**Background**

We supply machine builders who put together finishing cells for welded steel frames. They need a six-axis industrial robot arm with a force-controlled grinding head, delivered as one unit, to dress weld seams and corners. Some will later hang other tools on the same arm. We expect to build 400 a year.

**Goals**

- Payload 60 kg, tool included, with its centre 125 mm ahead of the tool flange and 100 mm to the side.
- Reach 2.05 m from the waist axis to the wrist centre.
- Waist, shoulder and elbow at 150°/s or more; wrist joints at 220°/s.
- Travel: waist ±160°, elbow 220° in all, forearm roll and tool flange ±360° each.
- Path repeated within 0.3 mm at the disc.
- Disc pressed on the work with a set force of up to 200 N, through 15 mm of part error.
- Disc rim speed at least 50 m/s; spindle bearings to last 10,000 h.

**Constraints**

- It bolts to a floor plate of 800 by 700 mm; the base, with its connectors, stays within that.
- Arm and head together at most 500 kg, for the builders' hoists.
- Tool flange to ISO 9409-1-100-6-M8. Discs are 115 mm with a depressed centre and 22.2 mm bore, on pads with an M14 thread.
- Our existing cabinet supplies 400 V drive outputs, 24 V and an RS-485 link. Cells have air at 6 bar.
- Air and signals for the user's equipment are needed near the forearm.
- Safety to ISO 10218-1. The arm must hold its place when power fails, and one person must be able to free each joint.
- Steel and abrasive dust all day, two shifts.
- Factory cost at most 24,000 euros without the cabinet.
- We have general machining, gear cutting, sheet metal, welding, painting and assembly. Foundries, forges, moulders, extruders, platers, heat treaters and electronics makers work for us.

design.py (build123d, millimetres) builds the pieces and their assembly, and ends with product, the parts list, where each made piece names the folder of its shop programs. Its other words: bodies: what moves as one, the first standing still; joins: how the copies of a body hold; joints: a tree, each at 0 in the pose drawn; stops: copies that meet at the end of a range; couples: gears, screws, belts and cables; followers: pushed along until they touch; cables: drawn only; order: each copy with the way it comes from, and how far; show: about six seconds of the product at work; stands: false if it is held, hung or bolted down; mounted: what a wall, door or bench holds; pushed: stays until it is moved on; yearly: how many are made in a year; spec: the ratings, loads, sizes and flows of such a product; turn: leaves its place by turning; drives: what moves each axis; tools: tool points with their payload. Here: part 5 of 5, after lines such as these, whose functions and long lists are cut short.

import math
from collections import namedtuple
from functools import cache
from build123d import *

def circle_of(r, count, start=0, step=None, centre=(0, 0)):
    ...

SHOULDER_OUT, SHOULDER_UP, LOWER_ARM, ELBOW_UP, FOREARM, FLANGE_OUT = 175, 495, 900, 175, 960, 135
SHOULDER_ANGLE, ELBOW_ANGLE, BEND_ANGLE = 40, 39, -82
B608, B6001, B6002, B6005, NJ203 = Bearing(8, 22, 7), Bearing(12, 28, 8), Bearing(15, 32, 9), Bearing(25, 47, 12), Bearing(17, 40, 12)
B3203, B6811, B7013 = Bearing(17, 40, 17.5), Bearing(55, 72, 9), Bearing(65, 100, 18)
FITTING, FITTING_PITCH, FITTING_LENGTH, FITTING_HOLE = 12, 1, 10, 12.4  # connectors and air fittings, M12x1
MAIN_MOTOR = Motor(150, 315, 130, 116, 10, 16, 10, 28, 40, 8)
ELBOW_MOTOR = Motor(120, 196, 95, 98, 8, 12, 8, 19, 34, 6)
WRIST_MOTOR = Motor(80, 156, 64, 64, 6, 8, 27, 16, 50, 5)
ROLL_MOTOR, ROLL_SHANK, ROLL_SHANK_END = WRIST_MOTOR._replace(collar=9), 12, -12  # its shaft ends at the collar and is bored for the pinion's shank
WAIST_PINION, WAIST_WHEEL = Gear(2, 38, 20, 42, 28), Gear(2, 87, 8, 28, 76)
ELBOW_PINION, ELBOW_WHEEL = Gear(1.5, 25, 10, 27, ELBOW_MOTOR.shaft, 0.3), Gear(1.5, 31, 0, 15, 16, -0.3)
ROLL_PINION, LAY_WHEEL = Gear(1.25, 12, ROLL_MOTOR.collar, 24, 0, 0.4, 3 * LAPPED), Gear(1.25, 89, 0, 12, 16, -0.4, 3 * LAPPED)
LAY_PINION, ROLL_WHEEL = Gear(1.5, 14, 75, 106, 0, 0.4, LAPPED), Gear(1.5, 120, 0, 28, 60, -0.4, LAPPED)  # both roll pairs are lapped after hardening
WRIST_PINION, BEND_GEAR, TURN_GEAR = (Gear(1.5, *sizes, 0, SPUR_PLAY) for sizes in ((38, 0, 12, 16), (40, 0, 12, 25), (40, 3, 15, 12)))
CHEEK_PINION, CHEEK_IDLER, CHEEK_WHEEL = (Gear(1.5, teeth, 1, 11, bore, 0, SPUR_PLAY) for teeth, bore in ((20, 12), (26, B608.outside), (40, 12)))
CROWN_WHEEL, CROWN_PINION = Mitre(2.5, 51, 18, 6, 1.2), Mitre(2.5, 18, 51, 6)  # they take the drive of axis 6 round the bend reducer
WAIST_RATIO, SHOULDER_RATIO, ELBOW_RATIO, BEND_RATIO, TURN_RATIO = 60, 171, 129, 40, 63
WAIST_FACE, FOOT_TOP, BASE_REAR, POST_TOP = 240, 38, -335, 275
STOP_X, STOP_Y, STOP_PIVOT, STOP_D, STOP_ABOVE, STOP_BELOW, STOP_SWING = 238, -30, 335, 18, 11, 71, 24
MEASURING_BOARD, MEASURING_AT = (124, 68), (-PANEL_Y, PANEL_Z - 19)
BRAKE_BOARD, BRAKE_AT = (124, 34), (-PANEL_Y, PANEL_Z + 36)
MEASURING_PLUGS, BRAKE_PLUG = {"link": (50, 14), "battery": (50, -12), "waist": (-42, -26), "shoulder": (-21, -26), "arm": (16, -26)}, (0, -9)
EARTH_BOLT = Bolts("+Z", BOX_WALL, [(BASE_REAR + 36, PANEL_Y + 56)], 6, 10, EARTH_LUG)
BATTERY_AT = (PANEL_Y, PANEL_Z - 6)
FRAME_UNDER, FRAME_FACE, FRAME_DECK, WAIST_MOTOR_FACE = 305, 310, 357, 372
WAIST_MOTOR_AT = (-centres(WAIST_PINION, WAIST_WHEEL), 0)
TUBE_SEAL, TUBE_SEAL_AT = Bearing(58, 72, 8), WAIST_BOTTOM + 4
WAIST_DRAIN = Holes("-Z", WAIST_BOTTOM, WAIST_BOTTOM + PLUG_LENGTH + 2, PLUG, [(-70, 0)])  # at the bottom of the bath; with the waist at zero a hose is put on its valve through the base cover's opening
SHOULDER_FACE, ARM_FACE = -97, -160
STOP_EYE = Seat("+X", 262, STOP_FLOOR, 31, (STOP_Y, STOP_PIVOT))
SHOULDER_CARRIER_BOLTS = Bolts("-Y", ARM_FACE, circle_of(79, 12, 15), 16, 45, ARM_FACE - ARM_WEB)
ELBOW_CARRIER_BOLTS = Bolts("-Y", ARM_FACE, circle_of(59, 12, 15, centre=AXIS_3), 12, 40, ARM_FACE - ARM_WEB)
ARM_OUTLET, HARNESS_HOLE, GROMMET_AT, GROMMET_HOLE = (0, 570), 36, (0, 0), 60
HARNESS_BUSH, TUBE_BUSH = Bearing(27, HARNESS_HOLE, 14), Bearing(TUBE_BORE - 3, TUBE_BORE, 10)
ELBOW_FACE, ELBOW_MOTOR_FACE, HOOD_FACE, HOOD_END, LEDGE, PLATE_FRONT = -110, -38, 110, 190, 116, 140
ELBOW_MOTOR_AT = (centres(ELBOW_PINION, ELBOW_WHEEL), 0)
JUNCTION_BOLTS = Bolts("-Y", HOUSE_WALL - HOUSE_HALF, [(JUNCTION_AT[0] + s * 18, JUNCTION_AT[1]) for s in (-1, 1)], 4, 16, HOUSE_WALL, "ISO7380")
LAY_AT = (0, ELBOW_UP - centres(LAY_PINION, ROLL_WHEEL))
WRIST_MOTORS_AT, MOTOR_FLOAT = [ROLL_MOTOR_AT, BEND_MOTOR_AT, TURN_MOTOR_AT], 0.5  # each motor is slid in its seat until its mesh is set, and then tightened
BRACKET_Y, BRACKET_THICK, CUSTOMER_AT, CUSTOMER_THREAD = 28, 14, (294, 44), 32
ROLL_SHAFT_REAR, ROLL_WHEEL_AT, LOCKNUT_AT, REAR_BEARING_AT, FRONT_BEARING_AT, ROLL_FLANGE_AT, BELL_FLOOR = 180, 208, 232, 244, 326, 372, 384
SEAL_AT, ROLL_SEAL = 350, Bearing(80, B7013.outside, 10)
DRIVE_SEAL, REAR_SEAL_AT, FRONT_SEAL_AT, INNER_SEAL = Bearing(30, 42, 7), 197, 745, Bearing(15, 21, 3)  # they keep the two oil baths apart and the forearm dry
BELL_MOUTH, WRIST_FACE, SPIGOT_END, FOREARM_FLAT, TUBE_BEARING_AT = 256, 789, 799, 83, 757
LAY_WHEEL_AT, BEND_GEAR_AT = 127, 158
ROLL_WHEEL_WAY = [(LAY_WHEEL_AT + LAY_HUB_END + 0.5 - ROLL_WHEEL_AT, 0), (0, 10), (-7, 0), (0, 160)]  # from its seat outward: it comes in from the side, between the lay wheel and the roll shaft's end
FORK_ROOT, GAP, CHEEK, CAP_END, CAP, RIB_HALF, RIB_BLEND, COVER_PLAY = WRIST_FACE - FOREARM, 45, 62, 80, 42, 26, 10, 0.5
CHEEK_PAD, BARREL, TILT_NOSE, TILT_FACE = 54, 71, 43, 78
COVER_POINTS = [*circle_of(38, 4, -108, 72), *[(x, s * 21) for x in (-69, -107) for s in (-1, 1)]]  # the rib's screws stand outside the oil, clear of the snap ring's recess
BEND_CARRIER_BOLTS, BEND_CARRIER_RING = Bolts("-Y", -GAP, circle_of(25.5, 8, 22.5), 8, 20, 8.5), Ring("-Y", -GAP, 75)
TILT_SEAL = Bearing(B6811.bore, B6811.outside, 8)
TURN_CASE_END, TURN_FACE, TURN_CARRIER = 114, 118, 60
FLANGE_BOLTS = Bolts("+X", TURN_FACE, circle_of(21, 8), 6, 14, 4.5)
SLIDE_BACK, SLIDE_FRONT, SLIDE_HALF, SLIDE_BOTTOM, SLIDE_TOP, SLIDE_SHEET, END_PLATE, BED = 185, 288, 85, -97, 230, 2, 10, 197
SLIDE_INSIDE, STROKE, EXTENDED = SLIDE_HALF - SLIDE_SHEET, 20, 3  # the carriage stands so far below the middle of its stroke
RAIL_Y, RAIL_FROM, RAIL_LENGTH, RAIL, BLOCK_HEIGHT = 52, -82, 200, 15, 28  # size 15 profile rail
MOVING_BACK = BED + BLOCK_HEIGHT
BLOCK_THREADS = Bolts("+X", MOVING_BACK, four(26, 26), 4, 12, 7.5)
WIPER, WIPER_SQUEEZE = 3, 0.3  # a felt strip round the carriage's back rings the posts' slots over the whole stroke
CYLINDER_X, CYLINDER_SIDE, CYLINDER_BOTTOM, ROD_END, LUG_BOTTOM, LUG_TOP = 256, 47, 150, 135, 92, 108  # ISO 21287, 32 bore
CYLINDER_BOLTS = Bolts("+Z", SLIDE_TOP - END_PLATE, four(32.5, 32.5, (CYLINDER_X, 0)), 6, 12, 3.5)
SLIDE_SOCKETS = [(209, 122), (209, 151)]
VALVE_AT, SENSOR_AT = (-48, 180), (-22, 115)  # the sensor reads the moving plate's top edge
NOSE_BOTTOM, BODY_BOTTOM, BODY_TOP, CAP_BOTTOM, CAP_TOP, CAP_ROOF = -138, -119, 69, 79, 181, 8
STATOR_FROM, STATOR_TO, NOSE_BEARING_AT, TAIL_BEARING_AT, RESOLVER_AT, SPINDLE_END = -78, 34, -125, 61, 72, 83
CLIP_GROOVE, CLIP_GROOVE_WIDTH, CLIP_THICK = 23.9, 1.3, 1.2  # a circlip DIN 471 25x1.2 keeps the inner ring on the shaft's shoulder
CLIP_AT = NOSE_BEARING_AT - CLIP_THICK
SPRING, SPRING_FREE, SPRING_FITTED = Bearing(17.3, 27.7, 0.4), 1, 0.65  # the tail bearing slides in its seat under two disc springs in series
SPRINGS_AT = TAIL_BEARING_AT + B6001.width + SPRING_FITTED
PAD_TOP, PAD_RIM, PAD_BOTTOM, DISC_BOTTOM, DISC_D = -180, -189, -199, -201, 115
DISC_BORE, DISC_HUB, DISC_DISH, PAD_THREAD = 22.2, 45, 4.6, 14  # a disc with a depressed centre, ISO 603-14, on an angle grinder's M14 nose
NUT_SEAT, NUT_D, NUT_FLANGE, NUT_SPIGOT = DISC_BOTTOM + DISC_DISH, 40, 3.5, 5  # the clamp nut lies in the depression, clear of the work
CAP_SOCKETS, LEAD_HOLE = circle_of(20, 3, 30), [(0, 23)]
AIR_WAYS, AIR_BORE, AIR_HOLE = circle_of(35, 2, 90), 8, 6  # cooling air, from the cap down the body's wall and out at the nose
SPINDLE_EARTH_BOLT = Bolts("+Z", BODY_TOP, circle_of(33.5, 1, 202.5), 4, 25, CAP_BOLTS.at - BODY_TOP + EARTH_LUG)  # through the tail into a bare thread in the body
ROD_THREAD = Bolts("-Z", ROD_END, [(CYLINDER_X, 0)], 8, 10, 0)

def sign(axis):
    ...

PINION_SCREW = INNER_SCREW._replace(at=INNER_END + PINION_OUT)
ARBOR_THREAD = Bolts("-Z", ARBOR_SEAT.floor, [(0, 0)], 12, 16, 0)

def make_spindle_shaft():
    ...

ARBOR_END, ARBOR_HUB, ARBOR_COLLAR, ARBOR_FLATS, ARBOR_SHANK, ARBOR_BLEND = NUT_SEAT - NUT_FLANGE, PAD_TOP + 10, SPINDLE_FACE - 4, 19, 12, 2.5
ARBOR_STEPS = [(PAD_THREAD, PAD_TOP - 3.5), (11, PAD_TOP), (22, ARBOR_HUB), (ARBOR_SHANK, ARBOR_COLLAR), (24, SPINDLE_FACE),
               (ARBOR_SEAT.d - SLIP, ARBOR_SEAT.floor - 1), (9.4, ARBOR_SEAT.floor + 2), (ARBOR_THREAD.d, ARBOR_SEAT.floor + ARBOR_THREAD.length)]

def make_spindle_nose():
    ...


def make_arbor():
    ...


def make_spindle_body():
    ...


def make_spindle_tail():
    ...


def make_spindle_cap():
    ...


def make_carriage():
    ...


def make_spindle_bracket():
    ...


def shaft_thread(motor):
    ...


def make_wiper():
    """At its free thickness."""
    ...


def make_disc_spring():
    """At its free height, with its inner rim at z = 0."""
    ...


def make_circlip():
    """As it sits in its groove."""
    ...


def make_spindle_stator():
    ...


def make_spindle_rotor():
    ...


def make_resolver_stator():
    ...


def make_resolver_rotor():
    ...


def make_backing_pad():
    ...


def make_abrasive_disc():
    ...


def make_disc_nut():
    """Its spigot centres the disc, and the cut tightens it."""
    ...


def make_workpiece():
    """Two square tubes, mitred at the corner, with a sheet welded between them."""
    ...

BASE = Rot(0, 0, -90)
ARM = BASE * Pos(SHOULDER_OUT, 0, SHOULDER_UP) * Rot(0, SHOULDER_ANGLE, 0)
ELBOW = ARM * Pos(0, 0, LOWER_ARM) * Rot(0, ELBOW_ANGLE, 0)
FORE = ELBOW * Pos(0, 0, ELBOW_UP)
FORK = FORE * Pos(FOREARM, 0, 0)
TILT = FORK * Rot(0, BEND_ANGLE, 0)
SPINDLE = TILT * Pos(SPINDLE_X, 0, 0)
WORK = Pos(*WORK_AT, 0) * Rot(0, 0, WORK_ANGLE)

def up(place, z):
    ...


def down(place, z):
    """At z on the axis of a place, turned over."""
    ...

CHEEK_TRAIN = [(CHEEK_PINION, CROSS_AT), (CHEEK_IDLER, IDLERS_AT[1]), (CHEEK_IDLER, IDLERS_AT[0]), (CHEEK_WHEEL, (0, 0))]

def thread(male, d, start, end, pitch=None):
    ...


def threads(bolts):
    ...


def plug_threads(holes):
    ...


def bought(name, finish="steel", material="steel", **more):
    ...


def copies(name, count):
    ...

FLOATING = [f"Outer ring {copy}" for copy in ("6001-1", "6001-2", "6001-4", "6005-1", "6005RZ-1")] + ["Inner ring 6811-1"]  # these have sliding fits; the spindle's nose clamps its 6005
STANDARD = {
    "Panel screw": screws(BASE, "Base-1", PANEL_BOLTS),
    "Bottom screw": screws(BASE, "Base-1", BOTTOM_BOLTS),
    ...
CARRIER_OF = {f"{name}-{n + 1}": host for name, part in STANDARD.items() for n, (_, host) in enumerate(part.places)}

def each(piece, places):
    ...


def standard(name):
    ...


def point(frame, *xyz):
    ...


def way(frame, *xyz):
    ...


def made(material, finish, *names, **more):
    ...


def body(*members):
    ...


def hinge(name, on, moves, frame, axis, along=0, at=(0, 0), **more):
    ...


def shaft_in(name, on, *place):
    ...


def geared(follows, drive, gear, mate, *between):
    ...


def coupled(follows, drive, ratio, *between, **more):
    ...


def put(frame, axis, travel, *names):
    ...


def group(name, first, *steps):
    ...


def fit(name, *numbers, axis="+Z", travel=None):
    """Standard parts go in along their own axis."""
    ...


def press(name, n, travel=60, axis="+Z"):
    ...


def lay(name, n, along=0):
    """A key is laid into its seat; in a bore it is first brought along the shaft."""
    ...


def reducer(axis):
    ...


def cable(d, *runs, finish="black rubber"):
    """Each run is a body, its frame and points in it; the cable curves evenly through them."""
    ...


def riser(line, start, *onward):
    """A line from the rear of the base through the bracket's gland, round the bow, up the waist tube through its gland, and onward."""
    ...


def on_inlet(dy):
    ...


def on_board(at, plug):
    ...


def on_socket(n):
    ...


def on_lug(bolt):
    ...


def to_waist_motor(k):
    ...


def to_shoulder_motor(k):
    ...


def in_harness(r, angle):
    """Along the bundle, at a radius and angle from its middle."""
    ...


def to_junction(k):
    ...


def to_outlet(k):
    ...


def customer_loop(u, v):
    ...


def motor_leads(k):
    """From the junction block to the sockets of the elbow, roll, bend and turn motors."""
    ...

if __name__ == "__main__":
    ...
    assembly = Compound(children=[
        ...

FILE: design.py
        TILT * make_carriage(),  # Carriage-1
        TILT * make_wiper(),  # Wiper-1
        TILT * make_spindle_bracket(),  # Spindle bracket-1
        SPINDLE * make_spindle_body(),  # Spindle body-1
        SPINDLE * make_spindle_nose(),  # Spindle nose-1
        *each(make_disc_spring(), [up(SPINDLE, SPRINGS_AT), down(SPINDLE, SPRINGS_AT)]),  # Disc spring
        SPINDLE * make_spindle_tail(),  # Spindle tail-1
        SPINDLE * make_spindle_cap(),  # Spindle cap-1
        SPINDLE * make_spindle_stator(),  # Spindle stator-1
        SPINDLE * make_spindle_rotor(),  # Spindle rotor-1
        SPINDLE * make_resolver_stator(),  # Resolver stator-1
        SPINDLE * make_resolver_rotor(),  # Resolver rotor-1
        SPINDLE * make_spindle_shaft(),  # Spindle shaft-1
        up(SPINDLE, CLIP_AT) * make_circlip(),  # Circlip-1
        SPINDLE * make_arbor(),  # Arbor-1
        SPINDLE * make_backing_pad(),  # Backing pad-1
        SPINDLE * make_abrasive_disc(),  # Abrasive disc-1
        SPINDLE * make_disc_nut(),  # Disc nut-1
        WORK * make_workpiece(),  # Workpiece-1
        *standard("Panel screw"),  # Panel screw
        *standard("Bottom screw"),  # Bottom screw
        *standard("Guard screw"),  # Guard screw
        *standard("Backup screw"),  # Backup screw
        *standard("Inlet screw"),  # Inlet screw
        *standard("Battery screw"),  # Battery screw
        *standard("Harness bracket screw"),  # Harness bracket screw
        *standard("Board screw"),  # Board screw
        *standard("Waist case screw"),  # Waist case screw
        *standard("Waist carrier screw"),  # Waist carrier screw
        *standard("Waist motor screw"),  # Waist motor screw
        *standard("Shoulder motor screw"),  # Shoulder motor screw
        *standard("Shoulder case screw"),  # Shoulder case screw
        *standard("Shoulder input screw"),  # Shoulder input screw
        *standard("Shoulder carrier screw"),  # Shoulder carrier screw
        *standard("Shoulder damper screw"),  # Shoulder damper screw
        *standard("Hub cover screw"),  # Hub cover screw
        *standard("Elbow carrier screw"),  # Elbow carrier screw
        *standard("Elbow case screw"),  # Elbow case screw
        *standard("Elbow motor screw"),  # Elbow motor screw
        *standard("Elbow damper screw"),  # Elbow damper screw
        *standard("Motor cover screw"),  # Motor cover screw
        *standard("Rear cover screw"),  # Rear cover screw
        *standard("Junction screw"),  # Junction screw
        *standard("Outlet screw"),  # Outlet screw
        *standard("Equipment screw"),  # Equipment screw
        *standard("Wrist motor screw"),  # Wrist motor screw
        *standard("Roll pinion screw"),  # Roll pinion screw
        *standard("Motor plate screw"),  # Motor plate screw
        *standard("Gear case screw"),  # Gear case screw
        *standard("Bracket screw"),  # Bracket screw
        *standard("Roll shaft screw"),  # Roll shaft screw
        *standard("Retainer screw"),  # Retainer screw
        *standard("Wrist screw"),  # Wrist screw
        *standard("Wrist cover screw"),  # Wrist cover screw
        *standard("Bend carrier screw"),  # Bend carrier screw
        *standard("Bend case screw"),  # Bend case screw
        *standard("Turn case screw"),  # Turn case screw
        *standard("Flange screw"),  # Flange screw
        *standard("Adapter screw"),  # Adapter screw
        *standard("Bed screw"),  # Bed screw
        *standard("Slide stop screw"),  # Slide stop screw
        *standard("Rail screw"),  # Rail screw
        *standard("Valve screw"),  # Valve screw
        *standard("Sensor screw"),  # Sensor screw
        *standard("End plate screw"),  # End plate screw
        *standard("Cylinder screw"),  # Cylinder screw
        *standard("Enclosure screw"),  # Enclosure screw
        *standard("Block screw"),  # Block screw
        *standard("Lug screw"),  # Lug screw
        *standard("Carriage screw"),  # Carriage screw
        *standard("Foot screw"),  # Foot screw
        *standard("Saddle screw"),  # Saddle screw
        *standard("Nose screw"),  # Nose screw
        *standard("Tail screw"),  # Tail screw
        *standard("Cap screw"),  # Cap screw
        *standard("End screw M8"),  # End screw M8
        *standard("End screw M6"),  # End screw M6
        *standard("End screw M5"),  # End screw M5
        *standard("End screw M4"),  # End screw M4
        *standard("Key 10"),  # Key 10
        *standard("Key 5"),  # Key 5
        *standard("Key 4"),  # Key 4
        *standard("Long key 5"),  # Long key 5
        *standard("Waist case O-ring"),  # Waist case O-ring
        *standard("Waist carrier O-ring"),  # Waist carrier O-ring
        *standard("Shoulder case O-ring"),  # Shoulder case O-ring
        *standard("Shoulder carrier O-ring"),  # Shoulder carrier O-ring
        *standard("Elbow case O-ring"),  # Elbow case O-ring
        *standard("Elbow carrier O-ring"),  # Elbow carrier O-ring
        *standard("Main motor O-ring"),  # Main motor O-ring
        *standard("Elbow motor O-ring"),  # Elbow motor O-ring
        *standard("Wrist motor O-ring"),  # Wrist motor O-ring
        *standard("Bend carrier O-ring"),  # Bend carrier O-ring
        *standard("Turn case O-ring"),  # Turn case O-ring
        *standard("Spigot O-ring"),  # Spigot O-ring
        *standard("Dowel"),  # Dowel
        *standard("Bracket dowel"),  # Bracket dowel
        *standard("Guide dowel"),  # Guide dowel
        *standard("Plate rim screw"),  # Plate rim screw
        *standard("Lever screw"),  # Lever screw
        *standard("Cup O-ring"),  # Cup O-ring
        *standard("Button boot"),  # Button boot
        *standard("Bung"),  # Bung
        *standard("Damper sleeve"),  # Damper sleeve
        *standard("Slide bumper"),  # Slide bumper
        *standard("Standoff"),  # Standoff
        *standard("Shoulder screw"),  # Shoulder screw
        *standard("Oil plug"),  # Oil plug
        *standard("Taper plug"),  # Taper plug
        *standard("Hex plug"),  # Hex plug
        *standard("Drain valve"),  # Drain valve
        *standard("Base earth screw"),  # Base earth screw
        *standard("Base earth lug"),  # Base earth lug
        *standard("Spindle earth screw"),  # Spindle earth screw
        *standard("Spindle earth lug"),  # Spindle earth lug
        *standard("Tube bush"),  # Tube bush
        *standard("Harness bush"),  # Harness bush
        *standard("Socket"),  # Socket
        *standard("Power socket"),  # Power socket
        *standard("Air fitting"),  # Air fitting
        *standard("Purge elbow"),  # Purge elbow
        *standard("Panel nut"),  # Panel nut
        *standard("Inner ring 7013"),  # Inner ring 7013
        *standard("Inner ring 6001"),  # Inner ring 6001
        *standard("Inner ring NJ203"),  # Inner ring NJ203
        *standard("Inner ring 6002"),  # Inner ring 6002
        *standard("Inner ring 6005"),  # Inner ring 6005
        *standard("Inner ring 3203"),  # Inner ring 3203
        *standard("Inner ring 608"),  # Inner ring 608
        *standard("Inner ring 6811"),  # Inner ring 6811
        *standard("Inner ring 6005RZ"),  # Inner ring 6005RZ
        *standard("Outer ring 7013"),  # Outer ring 7013
        *standard("Outer ring 6001"),  # Outer ring 6001
        *standard("Outer ring NJ203"),  # Outer ring NJ203
        *standard("Outer ring 6002"),  # Outer ring 6002
        *standard("Outer ring 6005"),  # Outer ring 6005
        *standard("Outer ring 3203"),  # Outer ring 3203
        *standard("Outer ring 608"),  # Outer ring 608
        *standard("Outer ring 6811"),  # Outer ring 6811
        *standard("Outer ring 6005RZ"),  # Outer ring 6005RZ
    ])

WHITE, BLACK, ANODISED, EARTH = "#f1f1ea paint", "#26272a paint", "#26272a anodised aluminium", "#8fb82a plastic"
IRON, GEAR_STEEL, SHAFT_STEEL, ALUMINIUM = "ductile iron", "case-hardening steel 16MnCr5", "alloy steel 42CrMo4", "aluminium 6061-T6"
SERVOS = {"Main": (MAIN_MOTOR, "5 kW 24 Nm 20 A", 15000, 4000), "Elbow": (ELBOW_MOTOR, "3 kW 10 Nm 8 A", 8200, 1800), "Wrist": (WRIST_MOTOR, "1.2 kW 3.8 Nm 3 A", 3100, 800),
          "Roll": (ROLL_MOTOR, "1.2 kW 3.8 Nm 3 A, bored shaft", 3100, 700)}  # grams of stator and rotor
SERVO_NAMES = {name: f"AC servo motor 400 V {rating}, 5000 rpm at most, with 24 V brake and resolver" for name, (_, rating, *_) in SERVOS.items()}
REDUCERS = {  # name, finish of the case, grams of case, carrier and input, threads of carrier and input
    "Waist": (f"hollow cycloidal reducer {WAIST_RATIO - 1}:1 with seals and main bearings for 7 kNm of tilt", "#c4c4bf paint", (8000, 19000, 2000), plug_threads(WAIST_DRAIN), []),
    "Shoulder": (f"cycloidal reducer {SHOULDER_RATIO}:1 with main bearings and seals", "steel", (12000, 25000, 1200), threads(SHOULDER_CARRIER_BOLTS), []),
    "Elbow": (f"cycloidal reducer {ELBOW_RATIO}:1 with main bearings and seals", WHITE, (4000, 9500, 400), threads(ELBOW_CARRIER_BOLTS), []),
    "Bend": (f"cycloidal reducer {BEND_RATIO}:1, 245 Nm rated and 610 peak, with main bearings and output seal", WHITE, (1350, 2280, 170), threads(BEND_CARRIER_BOLTS), []),
    "Turn": (f"cycloidal reducer {TURN_RATIO}:1 with cross roller bearing and seals", WHITE, (950, 620, 90), threads(FLANGE_BOLTS), threads(PINION_SCREW)),
}
CYLINDER, SPINDLE_MOTOR, RESOLVER = "low-friction compact air cylinder ISO 21287 32 x 25", "frameless spindle motor 400 V 1.5 kW 4 A with an earth core on its stack", "frameless resolver size 15"
CHEEKS = [("turn", "+Y", 1, 0), ("bend", "-Y", 2, 2)]  # train, side, its number, idlers before it

product = {
    "name": "Six-axis industrial robot with a compliant grinding head",
    "yearly": 400,
    "pieces": {
        **made(IRON, WHITE, "Base", "Turning frame", "Lower arm", "Elbow housing", "Gear case", "Wrist fork", "Tilt housing"),
        **made("aluminium A356", WHITE, "Forearm", "Rear cover", "Elbow motor cover"),
        **made("mild steel S235", WHITE, "Connector plate", "Base cover", "Lower hub cover", "Upper hub cover", "Bottom plate", "Tilt lid"),
        **made("mild steel S235", "steel", "Bearing retainer"),
        **made(GEAR_STEEL, "steel", "Waist pinion", "Waist wheel", "Elbow pinion", "Elbow wheel", "Roll pinion", "Lay wheel", "Layshaft", "Roll wheel", "Wrist pinion", "Bend gear", "Turn gear",
               "Cheek pinion", "Cheek idler", "Cheek wheel", "Small mitre gear", "Large mitre gear", "Ring mitre gear", "Crown wheel", "Crown pinion"),
        **made(SHAFT_STEEL, "steel", "Roll shaft"),
        **made("hardened shaft steel", "steel", "Bend drive tube"),
        **made(SHAFT_STEEL, "steel", "Turn drive shaft", "Cross shaft", "Bend input shaft", "Idler pin", "Trunnion", "Pilot sleeve", "Bearing spacer"),
        **made("phosphor bronze", "bronze", "Steady bush"),
        **made(SHAFT_STEEL, "steel", "Spindle shaft", threads=threads(ARBOR_THREAD)),
        **made(SHAFT_STEEL, "zinc steel", "Arbor", threads=[thread(True, ARBOR_THREAD.d, ARBOR_THREAD.at + 2, ARBOR_THREAD.at + ARBOR_THREAD.length), thread(True, PAD_THREAD, ARBOR_END, ARBOR_STEPS[0][1])]),
        **made(SHAFT_STEEL, "zinc steel", "Tool flange", "Stop pin"),
        **made(SHAFT_STEEL, "blackened steel", "Cable tube", "Eccentric cup"),
        **made(ALUMINIUM, WHITE, "Wrist cover", "Connector bracket", "Button guard"),
        **made(ALUMINIUM, "aluminium", "Motor plate", "Moving plate", "Slide stop", "Rod lug", "Carriage post", "Spindle nose", "Spindle tail"),
        **made(ALUMINIUM, ANODISED, "Tool adapter", "Slide bed", "Slide top", "Slide bottom", "Carriage", "Spindle bracket"),
        **made(ALUMINIUM, "#404044 anodised aluminium", "Spindle cap"),
        **made(ALUMINIUM, "#8c4c0c anodised aluminium", "Spindle body"),
        **made("aluminium 5052-H32", ANODISED, "Slide enclosure"),
        **made("FR4", "green", "Measuring board", "Brake board"),
        **made("rubber NBR", "#deded6 rubber", "Damper"),
        **made("rubber NBR", "black rubber", "Tube gland"),
        **made(ALUMINIUM, "aluminium", "Harness bracket"),
        **{f"{name} motor": bought(SERVO_NAMES[name], WHITE if name == "Main" else BLACK, grams=grams) for name, (_, _, grams, _) in SERVOS.items()},
        **{f"{name} rotor": bought(SERVO_NAMES[name], grams=grams, threads=threads(shaft_thread(motor))) for name, (motor, _, _, grams) in SERVOS.items()},
        "Motor plug": bought(SERVO_NAMES["Main"], "black plastic", "PA6", grams=70),
        **{f"{axis} reducer {part}": bought(name, finish if part == "case" else "steel", grams=grams[k], threads=([], *holes)[k])
           for axis, (name, finish, grams, *holes) in REDUCERS.items() for k, part in enumerate(("case", "carrier", "input"))},
        "Power inlet": bought("bulkhead connector size 16 B, 500 V, 12 poles 40 A, 12 poles 16 A and earth", "grey paint", "aluminium", grams=260),
        "Battery": bought("lithium primary battery pack 3.6 V with holder, fuse and plug", "black plastic", "ABS", grams=70),
        "Backup battery": bought("NiMH backup battery 24 V 0.8 Ah in a sealed case, with charger, fuse, gasket and plug", BLACK, "aluminium", grams=450),
        "Junction block": bought("harness junction block 500 V 25 A with keyed plugs and brass inserts", "black plastic", "PA6", grams=70, threads=threads(JUNCTION_BOLTS)),
        "Customer outlet": bought("flanged conduit elbow with strain relief", "black plastic", "PA6", grams=150),
        "Customer connector": bought("round hybrid connector M32 for power, signals and air", BLACK, "aluminium", grams=150, threads=[thread(True, CUSTOMER_THREAD, 0, -BRACKET_THICK - 8, 1.5)]),
        "Grommet": bought(f"slit grommet {GROMMET_HOLE} with a slanted {HARNESS_BUSH.bore} entry", "black rubber", "rubber EPDM"),
        **{name: bought("radial shaft seal {}x{}x{}".format(*seal), "black rubber", "rubber FKM")
           for name, seal in (("Lip seal", ROLL_SEAL), ("Waist lip seal", TUBE_SEAL), ("Tube lip seal", DRIVE_SEAL), ("Shaft lip seal", INNER_SEAL), ("Tilt lip seal", TILT_SEAL))},
        "Locknut": bought("self-locking slotted nut M65x2", threads=[thread(False, B7013.bore, 0, REAR_BEARING_AT - LOCKNUT_AT, 2)]),
        "Rail": bought(f"profile rail size {RAIL} x {RAIL_LENGTH}", grams=320),
        "Rail block": bought(f"ball runner block size {RAIL}", grams=190, threads=threads(BLOCK_THREADS)),
        "Valve": bought("proportional 5/3 valve with pressure control, 24 V 4 W, 0 to 6 bar", "black plastic", "aluminium", grams=180),
        "Position sensor": bought("inductive linear position sensor 24 V, 25 mm", "black plastic", "PA6", grams=45),
        "Cylinder": bought(CYLINDER, "aluminium", "aluminium", grams=280, threads=threads(CYLINDER_BOLTS)),
        "Piston": bought(CYLINDER, grams=80, threads=threads(ROD_THREAD)),
        "Floating joint": bought("self-aligning rod coupler M8", threads=[thread(True, 8, LUG_TOP - 10, LUG_TOP), thread(True, 8, ROD_END, ROD_END + ROD_THREAD.length)]),
        "Disc spring": bought(f"disc spring for ball bearings {SPRING.outside}x{SPRING.bore}x{SPRING.width}", material="spring steel", flexible=True),
        "Circlip": bought(f"circlip DIN 471 {B6005.bore}x{CLIP_THICK}", "blackened steel", "spring steel", flexible=True),
        "Spindle stator": bought(SPINDLE_MOTOR, grams=1350),
        "Spindle rotor": bought(SPINDLE_MOTOR, grams=300),
        "Resolver stator": bought(RESOLVER, grams=65),
        "Resolver rotor": bought(RESOLVER, grams=22),
        "Backing pad": bought(f"backing pad {DISC_D} mm M14, 12000 rpm", "black plastic", "PA6-GF30", grams=150, threads=[thread(False, PAD_THREAD, PAD_TOP, NUT_SEAT + NUT_SPIGOT + 1)]),
        "Abrasive disc": bought(f"abrasive disc {DISC_D} mm P80 with a depressed centre, 80 m/s", "#2e2a28 plastic", "phenolic laminate", grams=30),
        "Disc nut": bought("clamp nut M14 for a backing pad, for a pin spanner", "zinc steel", threads=[thread(False, PAD_THREAD, NUT_SEAT - NUT_FLANGE, NUT_SEAT + NUT_SPIGOT)]),
        "Wiper": bought(f"self-adhesive soft felt strip {WIPER}x{WIPER}, by the metre", "#26272a rubber", "felt"),
        "Workpiece": bought("customer's weldment of square tube and sheet", "stainless steel", "stainless steel 304", prop=True),
        **{name: part.piece for name, part in STANDARD.items()},
    },
    "bodies": {
        "base": ["Base-1"],
        "frame": body("Turning frame-1", "Tube gland-1", "Cable tube-1", "Waist reducer carrier-1", "Shoulder reducer case-1", *copies("Main motor", 2), *copies("Motor plug", 2)),
        "stop pin": ["Stop pin-1"],
        "waist input": ["Waist reducer input-1", "Waist wheel-1", "Waist lip seal-1"],
        "waist rotor": body("Main rotor-1", "Waist pinion-1"),
        "shoulder rotor": body("Main rotor-2", "Shoulder reducer input-1"),
        "lower arm": body("Lower arm-1", "Shoulder reducer carrier-1", "Elbow reducer carrier-1", *copies("Lower hub cover", 2), "Upper hub cover-1", "Grommet-1", "Damper-1", "Damper-2"),
        "upper arm": body("Elbow housing-1", "Gear case-1", "Rear cover-1", "Elbow motor cover-1", "Elbow reducer case-1", "Elbow motor-1", "Motor plate-1", "Roll motor-1", *copies("Wrist motor", 2),
                          "Eccentric cup-1", "Lip seal-1", "Junction block-1", "Customer outlet-1", "Connector bracket-1", "Customer connector-1", "Damper-3", "Damper-4"),
        "elbow input": ["Elbow reducer input-1", "Elbow wheel-1"],
        "elbow rotor": body("Elbow rotor-1", "Elbow pinion-1"),
        "roll rotor": body("Roll rotor-1", "Roll pinion-1"),
        "bend rotor": body("Wrist rotor-1", "Wrist pinion-1"),
        "turn rotor": body("Wrist rotor-2", "Wrist pinion-2"),
        "layshaft": body("Layshaft-1", "Lay wheel-1"),
        "forearm": body("Forearm-1", "Roll shaft-1", "Roll wheel-1", "Locknut-1", "Bearing spacer-1", "Bearing retainer-1", *copies("Tube lip seal", 2),
                        "Wrist fork-1", *copies("Wrist cover", 2), *copies("Idler pin", 4), "Trunnion-1", "Pilot sleeve-1", "Bend reducer carrier-1"),
        "bend shaft": body("Bend drive tube-1", "Bend gear-1", "Ring mitre gear-1", "Shaft lip seal-1"),
        "bend cross": body("Cross shaft-2", "Large mitre gear-1", "Cheek pinion-2"),
        "bend wheel": body("Bend input shaft-1", "Cheek wheel-2", "Bend reducer input-1"),
        "turn shaft": body("Turn drive shaft-1", "Turn gear-1", "Small mitre gear-1", "Steady bush-1"),
        "turn cross": body("Cross shaft-1", "Small mitre gear-2", "Cheek pinion-1"),
        "turn wheel": body("Cross shaft-3", "Crown wheel-1", "Cheek wheel-1"),
        **{f"{train} idler {k}": body(f"Cheek idler-{before + k}") for train, _, _, before in CHEEKS for k in (1, 2)},
        "tilt": body("Tilt housing-1", "Tilt lid-1", "Tilt lip seal-1", "Bend reducer case-1", "Turn reducer case-1"),
        "turn input": body("Turn reducer input-1", "Crown pinion-1"),
        "head": body("Tool flange-1", "Turn reducer carrier-1", "Tool adapter-1", "Slide bed-1", "Slide stop-1", "Slide top-1", "Slide bottom-1", "Slide enclosure-1", *copies("Rail", 2), "Valve-1", "Position sensor-1", "Cylinder-1"),
        "carriage": body("Moving plate-1", *copies("Rail block", 4), "Rod lug-1", "Floating joint-1", "Piston-1", *copies("Carriage post", 4), "Carriage-1", "Wiper-1", "Spindle bracket-1",
                         "Spindle body-1", "Spindle nose-1", *copies("Disc spring", 2), "Spindle tail-1", "Spindle cap-1", "Spindle stator-1", "Resolver stator-1"),
        "spindle": body("Spindle shaft-1", "Circlip-1", "Spindle rotor-1", "Resolver rotor-1", "Arbor-1", "Backing pad-1", "Abrasive disc-1", "Disc nut-1"),
    },
    # Every screw has threadlocker, which also seals those that pass through oil; the reducers' are class 12.9. The joint faces of the gear case, the motor plate, the bend reducer's case,
    # the tilt lid and all covers have a bead of flange sealant, outer rings that are pressed in have retaining compound, and the bevel gears are set with shims. None of these is drawn
    "joins": [
        *[[copy, host, "press"] for copy, host in CARRIER_OF.items() if copy.startswith(("Inner ring", "Outer ring", "Dowel", "Bracket dowel", "Guide dowel", "Standoff", "Tube bush", "Harness bush", "Bung")) and copy not in FLOATING],
        *[[f"{a}-1", f"{b}-1", "press"] for a, b in (
            ("Cable tube", "Turning frame"), ("Waist wheel", "Waist reducer input"), ("Elbow wheel", "Elbow reducer input"), ("Lay wheel", "Layshaft"), ("Roll wheel", "Roll shaft"), ("Lip seal", "Gear case"),
            ("Bend gear", "Bend drive tube"), ("Ring mitre gear", "Bend drive tube"), ("Turn gear", "Turn drive shaft"), ("Elbow pinion", "Elbow rotor"),
            ("Tilt lid", "Tilt housing"), ("Tilt lip seal", "Tilt lid"), ("Tube gland", "Cable tube"),
            ("Trunnion", "Wrist fork"), ("Pilot sleeve", "Wrist fork"), ("Spindle rotor", "Spindle shaft"), ("Waist lip seal", "Waist reducer input"), ("Shaft lip seal", "Bend drive tube"))],
        ["Tube lip seal-1", "Roll shaft-1", "press"], ["Tube lip seal-2", "Forearm-1", "press"], ["Tube gland-2", "Harness bracket-1", "press"], ["Circlip-1", "Spindle shaft-1", "clamp"],
        *[[a, b, "glue"] for a, b in (
            ("Small mitre gear-1", "Turn drive shaft-1"), ("Small mitre gear-2", "Cross shaft-1"), ("Large mitre gear-1", "Cross shaft-2"), ("Crown wheel-1", "Cross shaft-3"), ("Crown pinion-1", "Turn reducer input-1"),
            ("Roll pinion-1", "Roll rotor-1"), *zip(copies("Cheek pinion", 2) + copies("Cheek wheel", 2), [*copies("Cross shaft", 3), "Bend input shaft-1"]))],
        *[[pin, "Wrist fork-1", "glue"] for pin in copies("Idler pin", 4)],
        *[[f"{a}-1", f"{b}-1", "glue"] for a, b in (("Spindle stator", "Spindle body"), ("Resolver stator", "Spindle tail"), ("Resolver rotor", "Spindle shaft"), ("Wiper", "Carriage"), ("Steady bush", "Turn drive shaft"))],
    ],
    # The six axes' ranges are the controller's, which brakes before their ends and keeps the head off the arm.
    # Stop pin and dampers lie just beyond those of axes 1 to 3; they give way in a crash and are then replaced.
    "joints": [
        hinge("waist", "base", "frame", BASE, "Z", WAIST_FACE, range=[-180, 180]),
        hinge("shoulder", "frame", "lower arm", ARM, "Y", SHOULDER_FACE, range=[-90 - SHOULDER_ANGLE, 150 - SHOULDER_ANGLE]),
        hinge("elbow", "lower arm", "upper arm", ELBOW, "Y", ELBOW_FACE, range=[-180 - ELBOW_ANGLE, 75 - ELBOW_ANGLE]),
        hinge("roll", "upper arm", "forearm", FORE, "X", FRONT_BEARING_AT, range=[-400, 400]),
        hinge("bend", "forearm", "tilt", FORK, "Y", range=[-125 - BEND_ANGLE, 120 - BEND_ANGLE]),
        hinge("turn", "tilt", "head", TILT, "X", TURN_CASE_END, range=[-400, 400]),
        {**hinge("slide", "head", "carriage", TILT, "Z", 0, (MOVING_BACK, 0), range=[EXTENDED - STROKE / 2, EXTENDED + STROKE / 2]), "type": "slide"},
        shaft_in("spindle", "carriage", down(SPINDLE, 0), "Z"),  # clockwise from above, so that the cut tightens arbor, pad and nut
        hinge("stop pin", "frame", "stop pin", BASE, "X", STOP_X, STOP_EYE.centre, range=[-STOP_SWING, STOP_SWING]),
        shaft_in("waist input", "frame", BASE, "Z", FRAME_UNDER),
        shaft_in("waist rotor", "frame", BASE, "Z", WAIST_MOTOR_FACE, WAIST_MOTOR_AT),
        shaft_in("shoulder rotor", "frame", ARM, "Y"),
        shaft_in("elbow input", "upper arm", ELBOW, "Y", ELBOW_FACE),
        shaft_in("elbow rotor", "upper arm", ELBOW, "Y", ELBOW_MOTOR_FACE, ELBOW_MOTOR_AT),
        *[shaft_in(f"{axis} rotor", "upper arm", ELBOW, "X", LEDGE, at) for axis, at in zip(("roll", "bend", "turn"), WRIST_MOTORS_AT)],
        shaft_in("layshaft", "upper arm", ELBOW, "X", LAY_WHEEL_AT, LAY_AT),
        *[shaft_in(f"{train} shaft", "forearm", FORE, "X", TUBE_BEARING_AT) for train, *_ in CHEEKS],
        *[shaft_in(f"{train} {gear}", "forearm", FORK, "Y", sign(side) * CHEEK, at) for train, side, *_ in CHEEKS for gear, (_, at) in zip(("cross", "idler 1", "idler 2", "wheel"), CHEEK_TRAIN)],
        shaft_in("turn input", "tilt", TILT, "X", TILT_FACE),
    ],
    "stops": [
        *[{"joint": "slide", "at": EXTENDED + s * STROKE / 2, "between": ["Moving plate-1", bumper]} for s, bumper in zip((-1, 1), copies("Slide bumper", 2))],
        *[{"joint": "stop pin", "at": s * STOP_SWING, "between": ["Stop pin-1", "Turning frame-1"]} for s in (-1, 1)],
    ],

    "followers": [{"joint": "stop pin", "between": ["Stop pin-1", "Base-1"], "pushed": True}],
    # The wrist is a differential: motor 5 follows roll and bend, motor 6 roll, bend and turn. Each couple, and each "with", names one of them
    "couples": [
        coupled("waist input", "waist", -WAIST_RATIO, "Waist reducer input-1", "Waist reducer carrier-1", unit=True),
        geared("waist rotor", "waist input", WAIST_PINION, WAIST_WHEEL, "Waist pinion-1", "Waist wheel-1"),
        coupled("shoulder rotor", "shoulder", SHOULDER_RATIO, "Shoulder reducer input-1", "Shoulder reducer carrier-1", unit=True),
        coupled("elbow input", "elbow", -ELBOW_RATIO, "Elbow reducer input-1", "Elbow reducer carrier-1", unit=True),
        geared("elbow rotor", "elbow input", ELBOW_PINION, ELBOW_WHEEL, "Elbow pinion-1", "Elbow wheel-1"),
        geared("layshaft", "roll", LAY_PINION, ROLL_WHEEL, "Layshaft-1", "Roll wheel-1"),
        geared("roll rotor", "layshaft", ROLL_PINION, LAY_WHEEL, "Roll pinion-1", "Lay wheel-1"),
        coupled("bend wheel", "bend", BEND_RATIO, "Bend reducer input-1", "Bend reducer case-1", unit=True),
        coupled("turn input", "turn", -TURN_RATIO, "Turn reducer input-1", "Turn reducer carrier-1", unit=True),
        geared("turn wheel", "turn input", CROWN_WHEEL, CROWN_PINION, "Crown wheel-1", "Crown pinion-1"),
        *[couple for train, _, n, before in CHEEKS for couple in (
            geared(f"{train} idler 2", f"{train} wheel", CHEEK_IDLER, CHEEK_WHEEL, f"Cheek idler-{before + 2}", f"Cheek wheel-{n}"),
            geared(f"{train} idler 1", f"{train} idler 2", CHEEK_IDLER, CHEEK_IDLER, f"Cheek idler-{before + 1}", f"Cheek idler-{before + 2}"),
            geared(f"{train} cross", f"{train} idler 1", CHEEK_PINION, CHEEK_IDLER, f"Cheek pinion-{n}", f"Cheek idler-{before + 1}"))],
        coupled("bend shaft", "bend cross", -1, "Ring mitre gear-1", "Large mitre gear-1"),
        coupled("turn shaft", "turn cross", 1, "Small mitre gear-1", "Small mitre gear-2"),
        geared("bend rotor", "bend shaft", WRIST_PINION, BEND_GEAR, "Wrist pinion-1", "Bend gear-1"),
        geared("turn rotor", "turn shaft", WRIST_PINION, TURN_GEAR, "Wrist pinion-2", "Turn gear-1"),
    ],
    # Shoulder and elbow are rated at 0.85 of their motor's torque times the ratio; the controller holds the other axes below what their motors give.
    # Speeds are the greatest of a move, at which the motors work in their short-time range.
    "drives": [
        {"joint": "waist", "by": ["Main motor-1", "Main rotor-1"], "rated": 1570, "peak": 3000, "speed": 175, "brake": True},
        {"joint": "shoulder", "by": ["Main motor-2", "Main rotor-2"], "rated": 3480, "peak": 7000, "speed": 175, "brake": True},
        {"joint": "elbow", "by": ["Elbow motor-1", "Elbow rotor-1"], "rated": 1340, "peak": 3000, "speed": 175, "brake": True},
        {"joint": "roll", "by": ["Roll motor-1", "Roll rotor-1"], "rated": 200, "peak": 500, "speed": 250, "brake": True},
        {"joint": "bend", "by": ["Wrist motor-1", "Wrist rotor-1"], "rated": 200, "peak": 450, "speed": 250, "brake": True, "with": "roll"},
        {"joint": "turn", "by": ["Wrist motor-2", "Wrist rotor-2"], "rated": 105, "peak": 210, "speed": 360, "brake": True, "with": "bend"},
        {"joint": "slide", "by": ["Cylinder-1", "Piston-1"], "rated": 250, "peak": 400, "speed": 200},
        {"joint": "spindle", "by": ["Spindle stator-1", "Spindle rotor-1"], "rated": 1.4, "peak": 4, "speed": 60000},
    ],
    "tools": [{"on": "Tool flange-1", "at": point(TILT, FLANGE_OUT, 0, 0), "payload_kg": 60}],
    # Supply, from the controller's cabinet to the base:
    #   six three-phase drive outputs, 400 V, 30, 40, 20, 8, 8 and 8 A peak, fused there: power inlet
    #   earth: power inlet, the base's own earth screw, and a core in each motor's power lead
    #   brakes, 24 V 5 A: power inlet, brake board (a diode, a 30 V suppressor and a sealed release button for each axis), two cores in each motor's power lead
    #   backup, 24 V 0.8 Ah: the battery on the base cover, charged from the cabinet's 24 V through the brake board, feeds the release buttons alone
    #   measuring, 24 V 0.2 A and RS-485: first socket, measuring board, which gives the resolvers 4 V at 4 kHz; the 3.6 V battery keeps the turn counts while the 24 V is off
    #   customer, 24 V 2 A and air at 6 bar: second socket and air fitting, outlet, connector under the forearm
    # Motors 1 and 2 each have a power and a resolver lead; motors 3 to 6 share one of each as far as the junction block.
    # The stop buttons are on the cabinet and its pendant (stop category 1): the drives brake and hold, the brakes' 24 V opens, and the contactors open once the brakes have closed.
    # The head has a control box of its own in the cell, in the same stop circuit: an inverter with resolver input, 400 V 4 A, and 1 bar of cooling air for the spindle,
    # 24 V 0.5 A and 6 bar for valve and sensor, and 20 mbar of purge air for the slide. Its six lines hang from the cell's overhead balancer and plug into the head's sockets, where the head's cables end
    "cables": [
        riser("waist power", on_inlet(-10), to_waist_motor(6)),
        riser("waist resolver", on_board(MEASURING_AT, MEASURING_PLUGS["waist"]), to_waist_motor(-6)),
        riser("shoulder power", on_inlet(8), to_shoulder_motor(5)),
        riser("shoulder resolver", on_board(MEASURING_AT, MEASURING_PLUGS["shoulder"]), to_shoulder_motor(-5)),
        riser("arm power", on_inlet(24), *in_harness(6.3, 20), to_junction(2)),
        riser("arm resolvers", on_board(MEASURING_AT, MEASURING_PLUGS["arm"]), *in_harness(8.3, 269), to_junction(16)),
        riser("customer signals", on_socket(1), *in_harness(8.3, 193), to_outlet(5)),
        riser("customer air", on_socket(2), *in_harness(9.3, 129), to_outlet(-5)),
        *[cable(16, customer_loop(*at)) for at in circle_of(9.3, 3)],
        *[cable(d, ("upper arm", ELBOW, *lead)) for d, k in ((7, 4), (5, -4)) for lead in motor_leads(k)],
        cable(8, ("base", BASE, on_inlet(-28), (-272, -10, 122), on_board(BRAKE_AT, BRAKE_PLUG))),
        cable(5, ("base", BASE, on_socket(0), (-309, 53, 79), (-306, 36, 107), (-304, -14, 97), on_board(MEASURING_AT, MEASURING_PLUGS["link"]))),
        cable(3, ("base", BASE, (BASE_REAR + 28, BATTERY_AT[0] - 31, BATTERY_AT[1]), (-313, 33, 102), (-310, -16, 74), on_board(MEASURING_AT, MEASURING_PLUGS["battery"]))),
        cable(4, ("head", TILT, (SLIDE_SOCKETS[0][0], SLIDE_HALF - FITTING_LENGTH, SLIDE_SOCKETS[0][1]), (209, 46, 131), (208, 8, 153), (206, VALVE_AT[0] + 21, VALVE_AT[1] - 20))),
        cable(4, ("head", TILT, (SLIDE_SOCKETS[0][0], SLIDE_HALF - FITTING_LENGTH, SLIDE_SOCKETS[0][1]), (209, 46, 124), (208, 16, 129), (208, SENSOR_AT[0] + 9, SENSOR_AT[1] + 17))),
        cable(6, ("head", TILT, (SLIDE_SOCKETS[1][0], SLIDE_HALF - FITTING_LENGTH, SLIDE_SOCKETS[1][1]), (210, 40, 157), (212, VALVE_AT[0] + 21, VALVE_AT[1])), finish="blue plastic"),
        *[cable(4, ("head", TILT, (BED + 48, VALVE_AT[0], VALVE_AT[1] + s * 10), (CYLINDER_X + 1, VALVE_AT[0] + 9, VALVE_AT[1] + s * 17), (CYLINDER_X + 6, -CYLINDER_SIDE / 2, VALVE_AT[1] + s * 24)), finish="blue plastic") for s in (-1, 1)],
        cable(5, ("carriage", SPINDLE, (*CAP_SOCKETS[0], CAP_TOP - FITTING_LENGTH), *[(*LEAD_HOLE[0], z) for z in (105, 85, 55, STATOR_TO)])),
        cable(4, ("carriage", SPINDLE, (*CAP_SOCKETS[1], CAP_TOP - FITTING_LENGTH), (-16, 6, 125), (-14, 0, RESOLVER_AT + 14))),
        cable(5, ("base", BASE, on_inlet(36), (-290, 138, 112), (-255, 146, 66), (-256, 146, 26), on_lug(EARTH_BOLT)), finish=EARTH),
        cable(2.5, ("carriage", SPINDLE, (*CAP_SOCKETS[0], CAP_TOP - FITTING_LENGTH), (14, 0, 138), (4, -10, 106), (-10, -14, 90), on_lug(SPINDLE_EARTH_BOLT)), finish=EARTH),
    ],
    "order": [
        {"put": ["Base-1"]}, *[{"put": [f"Base earth {part}-1"], "path": [way(BASE, 0, 0, 60), way(BASE, -70, 0, 0)]} for part in ("lug", "screw")],
        group("waist reducer", reducer("Waist"), fit("Waist case O-ring"), fit("Waist carrier O-ring"), put(BASE, "+Z", 40, "Waist wheel-1"), put(BASE, "-Z", 20, "Waist lip seal-1"), fit("Drain valve")),
        put(BASE, "+Z", 60, "@waist reducer"), fit("Waist case screw", travel=80),
        group("turning frame", ["Turning frame-1"], put(BASE, "-Z", 80, "Cable tube-1"), put(BASE, "+X", 40, "Stop pin-1"), fit("Shoulder screw", travel=60)),
        put(BASE, "+Z", 140, "@turning frame"), fit("Waist carrier screw", travel=330),
        group("waist motor", ["Main motor-1", "Main rotor-1", "Motor plug-1"], fit("Main motor O-ring", 1, travel=50), put(BASE, "-Z", 40, "Waist pinion-1"), fit("End screw M8")),
        put(BASE, "+Z", 80, "@waist motor"), fit("Waist motor screw", travel=340), fit("Hex plug", 1, 2), fit("Taper plug", 1, 2),
        group("shoulder reducer", reducer("Shoulder"), fit("Shoulder case O-ring", travel=100), fit("Shoulder carrier O-ring")),
        put(BASE, "-Y", 140, "@shoulder reducer"), fit("Shoulder case screw", travel=90),
        group("shoulder motor", ["Main motor-2", "Main rotor-2", "Motor plug-2"], fit("Main motor O-ring", 2, travel=50)),
        put(BASE, "+Y", 170, "@shoulder motor"), fit("Shoulder motor screw", travel=340), fit("Shoulder input screw", travel=140),
        group("lower arm", ["Lower arm-1"], put(ARM, "+Y", 40, "Damper-1", "Damper-2"), fit("Damper sleeve", 1, 2, travel=40), fit("Shoulder damper screw", travel=50), fit("Bung", 1, 2), fit("Bung", 3, 4, 5, 6)),
        put(ARM, "-Y", 70, "@lower arm"), fit("Shoulder carrier screw", travel=100),
        group("elbow reducer", reducer("Elbow"), fit("Elbow case O-ring", travel=60), fit("Elbow carrier O-ring"), put(ELBOW, "+Y", 20, "Elbow wheel-1")),
        group("elbow motor", ["Elbow motor-1", "Elbow rotor-1"], fit("Elbow motor O-ring", travel=40), put(ELBOW, "-Y", 30, "Elbow pinion-1"), fit("End screw M6")),  # the pinion warmed to 120 C
        group("roll pinion", ["Roll pinion-1"], lay("Key 4", 10)),
        group("roll motor", ["Roll motor-1", "Roll rotor-1"], fit("Wrist motor O-ring", 3, travel=50), put(ELBOW, "+X", 30, "@roll pinion"), fit("Roll pinion screw")),
        *[group(name, [f"Wrist motor-{n}", f"Wrist rotor-{n}"], fit("Wrist motor O-ring", n, travel=50), put(ELBOW, "+X", 30, f"Wrist pinion-{n}"), fit("End screw M5", n))
          for name, n in (("bend motor", 1), ("turn motor", 2))],
        group("forearm", ["Forearm-1"], put(FORE, "-X", 140, "Roll shaft-1"), fit("Roll shaft screw", travel=220), put(FORE, "+X", 60, "Tube lip seal-2"), press("6005", 2),
              put(FORE, "+X", 40, "Bearing retainer-1"), fit("Retainer screw", travel=45), fit("Spigot O-ring")),
        group("layshaft", ["Layshaft-1"], lay("Key 5", 1), put(ELBOW, "-X", 70, "Lay wheel-1"), press("6001", 1, axis="-Z"), put(ELBOW, "+X", 20, "Inner ring NJ203-1")),
        group("eccentric cup", ["Eccentric cup-1"], put(ELBOW, "-X", 20, "Outer ring NJ203-1"), fit("Cup O-ring", axis="-Z")),  # each ring of the roller bearing is pressed on the bench; they slide together
        group("bend tube", ["Bend drive tube-1"], put(FORE, "+X", 20, "Shaft lip seal-1")),
        group("turn shaft", ["Turn drive shaft-1"], put(FORE, "+X", 370, "Steady bush-1"), lay("Key 4", 1), put(FORE, "-X", 30, "Turn gear-1"), press("6001", 2, axis="-Z")),
        group("gear case", ["Gear case-1"], press("7013", 2), put(FORE, "+X", 20, "Lip seal-1"), put(FORE, "+X", 130, "@eccentric cup"), fit("Lever screw"), put(FORE, "+X", 190, "@forearm"),
              put(FORE, "-X", 160, "Bearing spacer-1"), press("7013", 1, 90), put(FORE, "-X", 70, "Locknut-1"), lay("Key 10", 1, -70), put(FORE, "-X", 75, "@layshaft"),
              {"put": ["Roll wheel-1"], "path": [way(FORE, x, 0, z) for x, z in ROLL_WHEEL_WAY]},
              put(FORE, "-X", 670, "@bend tube"), put(FORE, "-X", 80, "Tube lip seal-1"), press("6005", 1, 70), lay("Key 5", 2), put(FORE, "-X", 60, "Bend gear-1"),
              lay("Key 5", 3, 40), put(FORE, "+X", 40, "Ring mitre gear-1"), press("6001", 3), put(FORE, "-X", 690, "@turn shaft"),
              lay("Key 4", 2, 30), put(FORE, "+X", 30, "Small mitre gear-1"), fit("End screw M4", 1),
              put(ELBOW, "-Z", 90, "Connector bracket-1"), fit("Bracket screw"), put(ELBOW, "+Y", 100, "Customer connector-1"), fit("Oil plug", 1, 2)),
        group("upper arm", ["Elbow housing-1"], put(ELBOW, "-Y", 80, "@elbow reducer"), fit("Elbow case screw", travel=70), put(ELBOW, "+Y", 200, "@elbow motor"), fit("Elbow motor screw", travel=215),
              {"put": ["Junction block-1"], "path": [way(ELBOW, 0, 20, 0), way(ELBOW, -120, 0, 0)]}, fit("Junction screw"), fit("Dowel", 1, 2, travel=90), fit("Guide dowel"),
              put(ELBOW, "+X", 250, "Motor plate-1"), fit("Motor plate screw", travel=100), fit("Plate rim screw", travel=100), put(ELBOW, "+X", 80, "@gear case"), fit("Gear case screw", travel=80),
              *[put(ELBOW, "-X", 290, f"@{axis} motor") for axis in ("roll", "bend", "turn")], fit("Wrist motor screw", travel=215),  # with a bit 300 long
              fit("Hex plug", 3, 4), fit("Taper plug", 3), fit("Taper plug", 4), put(ELBOW, "-Y", 40, "Damper-3", "Damper-4"), fit("Damper sleeve", 3, 4, travel=40), fit("Elbow damper screw", travel=50),
              put(ELBOW, "-Y", 60, "Customer outlet-1"), fit("Outlet screw", travel=70), fit("Equipment screw")),
        put(ELBOW, "+Y", 70, "@upper arm"), fit("Elbow carrier screw", travel=100),
        group("turn reducer", reducer("Turn"), fit("Turn case O-ring", travel=40), put(TILT, "-X", 20, "Crown pinion-1"), fit("End screw M4", 4)),
        group("tilt lid", ["Tilt lid-1"], press("6811", 1), put(TILT, "+Y", 20, "Tilt lip seal-1")),
        group("tilt housing", ["Tilt housing-1"], put(TILT, "+X", 70, "@turn reducer"), fit("Turn case screw", travel=50), put(TILT, "-Y", 70, *reducer("Bend")), fit("Bend case screw", travel=35),
              fit("Bend carrier O-ring"), put(TILT, "+Y", 35, "Crown wheel-1"), put(TILT, "+Y", 30, "@tilt lid"), fit("Taper plug", 5)),  # the crown wheel lies on its pinion until the trunnion brings its shaft
        group("turn cross shaft", ["Cross shaft-1"], press("3203", 1, axis="-Z"), lay("Key 4", 3), put(FORK, "-Y", 20, "Small mitre gear-2"), fit("End screw M4", 2)),
        group("bend cross shaft", ["Cross shaft-2"], lay("Key 4", 5), put(FORK, "+Y", 20, "Large mitre gear-1"), fit("End screw M4", 5)),
        group("trunnion", ["Trunnion-1"], press("3203", 3, axis="-Z"), put(FORK, "-Y", 55, "Cross shaft-3"), lay("Key 4", 7, -20)),
        group("bend input shaft", ["Bend input shaft-1"], lay("Long key 5", 1), press("6002", 1)),
        *[group(f"idler {n}", [f"Cheek idler-{n}"], press("608", n)) for n in (1, 2, 3, 4)],
        group("wrist", ["Wrist fork-1"], put(FORK, "+X", 150, "@tilt housing"), put(FORK, "-Y", 40, "Pilot sleeve-1"), fit("Bend carrier screw", travel=40),
              put(FORK, "+Y", 70, "@trunnion"), fit("End screw M4", 3, travel=130), put(FORK, "-Y", 85, "@bend input shaft"),
              {"put": ["@bend cross shaft"], "path": [way(FORK, 0, 36, 0), way(FORK, -90, 0, 0)]}, press("3203", 2, axis="-Z"), put(FORK, "+Y", 80, "@turn cross shaft"),
              *[lay("Key 4", n, 40) for n in (4, 6, 8, 9)],
              *[step for _, side, n, before in CHEEKS for step in (
                  put(FORK, side, 45, f"Idler pin-{before + 1}", f"Idler pin-{before + 2}"), put(FORK, side, 35, f"Cheek pinion-{n}", f"Cheek wheel-{n}"), fit("End screw M4", 5 + n, 7 + n),
                  put(FORK, side, 35, f"@idler {before + 1}"), put(FORK, side, 35, f"@idler {before + 2}"), fit("End screw M4", 10 + before, 11 + before), put(FORK, side, 35, f"Wrist cover-{n}"),
                  fit("Wrist cover screw", *range((n - 1) * len(COVER_POINTS) + 1, n * len(COVER_POINTS) + 1), travel=40))],
              fit("Oil plug", 3), put(TILT, "+X", 20, "Tool flange-1"), fit("Flange screw", travel=35)),
        put(FORE, "+X", 50, "@wrist"), *[{"put": [f"Wrist screw-{n}", f"Wrist screw-{n + 1}"], "path": [way(FORE, -150, 0, 0), way(FORE, 0, 0, out)]} for n, out in ((1, -200), (3, 600))],
        fit("Tube bush", travel=240), put(BASE, "+Z", 32, "Tube gland-1"), fit("Harness bush", 1), fit("Harness bush", 2),  # round the harness, which is pulled in now
        put(BASE, "-Z", 20, "Bottom plate-1"), fit("Bottom screw", travel=20),
        put(ELBOW, "-X", 40, "Rear cover-1"), fit("Rear cover screw", travel=35), put(ELBOW, "+Y", 60, "Elbow motor cover-1"), fit("Motor cover screw", travel=95),
        put(ARM, "-Y", 50, "Lower hub cover-1", "Upper hub cover-1"), put(ARM, "-Y", 50, "Lower hub cover-2"), fit("Hub cover screw"), put(ARM, "-Y", 20, "Grommet-1"),
        group("harness bracket", ["Harness bracket-1"], fit("Bracket dowel")),
        group("connector plate", ["Connector plate-1"], put(BASE, "-X", 20, "Power inlet-1"), fit("Inlet screw", travel=40), fit("Socket", 1, 2), fit("Air fitting", 1), fit("Panel nut", 1, 2, 3),
              put(BASE, "+X", 20, "Battery-1"), fit("Battery screw", travel=45), put(BASE, "+X", 20, "@harness bracket"), fit("Harness bracket screw"), put(BASE, "-Y", 20, "Tube gland-2")),
        group("base cover", ["Base cover-1"], fit("Standoff", axis="-Z"), fit("Button boot"), put(BASE, "-X", 20, "Button guard-1"), fit("Guard screw"),
              put(BASE, "-X", 20, "Backup battery-1"), fit("Backup screw"),
              put(BASE, "+X", 20, "Measuring board-1", "Brake board-1"), fit("Board screw")),
        put(BASE, "-X", 120, "@connector plate"), put(BASE, "-X", 50, "@base cover"), fit("Panel screw"),
        fit("Dowel", 3), put(TILT, "+X", 20, "Tool adapter-1"), fit("Adapter screw", travel=70), fit("Dowel", 4),
        group("slide stop", ["Slide stop-1"], fit("Slide bumper", 1), fit("Slide bumper", 2)),
        group("moving plate", ["Moving plate-1"], put(TILT, "+X", 20, "Rod lug-1"), fit("Lug screw", travel=30), put(TILT, "+Z", 20, "Floating joint-1")),
        group("enclosure", ["Slide enclosure-1"], fit("Socket", 3), fit("Air fitting", 2), fit("Panel nut", 4, 5)),
        group("spindle shaft", ["Spindle shaft-1"], put(TILT, "+Z", 160, "Spindle rotor-1"), press("6005RZ", 1, axis="-Z"), put(TILT, "-Z", 30, "Circlip-1"), press("6001", 4, axis="-Z")),
        group("spindle nose", ["Spindle nose-1"], put(TILT, "+Z", 40, "@spindle shaft"), put(TILT, "-Z", 20, "Arbor-1")),
        group("spindle tail", ["Spindle tail-1"], *[put(TILT, "-Z", 20, spring) for spring in copies("Disc spring", 2)], put(TILT, "+Z", 20, "Resolver stator-1")),  # the springs are laid in with grease
        group("spindle", ["Spindle body-1"], put(TILT, "+Z", 150, "Spindle stator-1"), put(TILT, "-Z", 210, "@spindle nose"), fit("Nose screw", travel=30),
              put(TILT, "+Z", 30, "@spindle tail"), fit("Tail screw", travel=30), fit("Spindle earth lug"), fit("Spindle earth screw"), put(TILT, "+Z", 20, "Resolver rotor-1"), put(TILT, "+Z", 20, "Spindle cap-1"), fit("Cap screw", travel=110),
              fit("Socket", 4), fit("Power socket"), fit("Air fitting", 3), put(TILT, "-X", 30, "Spindle bracket-1"), fit("Saddle screw", travel=30), put(TILT, "-X", 20, "Carriage-1"), fit("Foot screw", travel=30),
              put(TILT, "-X", 10, "Wiper-1")),
        group("head", ["Slide bed-1"], put(TILT, "+X", 20, *copies("Rail", 2), "Valve-1", "Position sensor-1"), fit("Rail screw", travel=30), fit("Valve screw", travel=60), fit("Sensor screw", travel=40),
              put(TILT, "+X", 50, "@slide stop"), fit("Slide stop screw", travel=30), fit("Purge elbow"), put(TILT, "-Z", 210, "Rail block-3", "Rail block-4"), put(TILT, "-Z", 90, "Rail block-1", "Rail block-2"),
              put(TILT, "+X", 30, "@moving plate"), fit("Block screw", travel=25), put(TILT, "+Z", 90, "Cylinder-1", "Piston-1"),
              put(TILT, "+Z", 20, "Slide top-1"), fit("End plate screw", 1, 2, 3, travel=25), fit("Cylinder screw", travel=25), put(TILT, "-Z", 20, "Slide bottom-1"), fit("End plate screw", 4, 5, 6, travel=25),
              put(TILT, "+X", 110, "@enclosure"), fit("Enclosure screw", *range(1, 7)), fit("Enclosure screw", *range(7, 13)), put(TILT, "+X", 60, *copies("Carriage post", 4)),
              put(TILT, "+X", 20, "@spindle"), fit("Carriage screw", travel=80), put(TILT, "-Z", 25, "Backing pad-1"), put(TILT, "-Z", 10, "Abrasive disc-1"), put(TILT, "-Z", 15, "Disc nut-1")),
        put(TILT, "+X", 20, "@head"), *[{"put": [f"Bed screw-{n}" for n in numbers], "path": [way(TILT, -24, 0, 0), way(TILT, 0, out, 0)]} for numbers, out in (((1, 2, 6), 400), ((3, 4, 5), -400))],
        put(WORK, "+X", 200, "Workpiece-1"),
    ],
    "show": [
        {"move": {"waist": 14.6, "shoulder": 2.1, "elbow": -5.5, "roll": 14.9, "bend": 2.9, "turn": -3.7, "spindle": 1440}, "seconds": 1.4},
        {"move": {"waist": 45, "shoulder": -25, "elbow": -30, "roll": 70, "bend": 30, "turn": -100, "slide": -6, "spindle": 2160}, "seconds": 1.3},
        {"move": {"waist": -35, "shoulder": -15, "elbow": -45, "roll": -60, "bend": 125, "turn": 60, "slide": 10, "spindle": 2880}, "seconds": 1.5},
        {"move": {"waist": -0.5, "shoulder": 3.2, "elbow": -8.5, "roll": -0.5, "bend": 5.3, "turn": 0, "slide": -2, "spindle": 3600}, "seconds": 1.3},
        {"move": {"waist": 0, "shoulder": 0, "elbow": 0, "roll": 0, "bend": 0, "slide": 0, "spindle": 5040}, "seconds": 1},
    ],
    "stands": False,
    "mounted": ["Base-1", "Workpiece-1"],  # the floor bolts, the workpiece's clamps and the fence that guards arm and disc belong to the cell
    "spec": {
        "grams": 425000 + 14000 + 9000,
        "volts": 400,
        "flows": [{"of": "air", "bar": 1, "in": point(SPINDLE, *CAP_SOCKETS[2], CAP_TOP + 20), "out": point(SPINDLE, *at, NOSE_BOTTOM + 2), "bore": 4} for at in AIR_WAYS],
    },
}
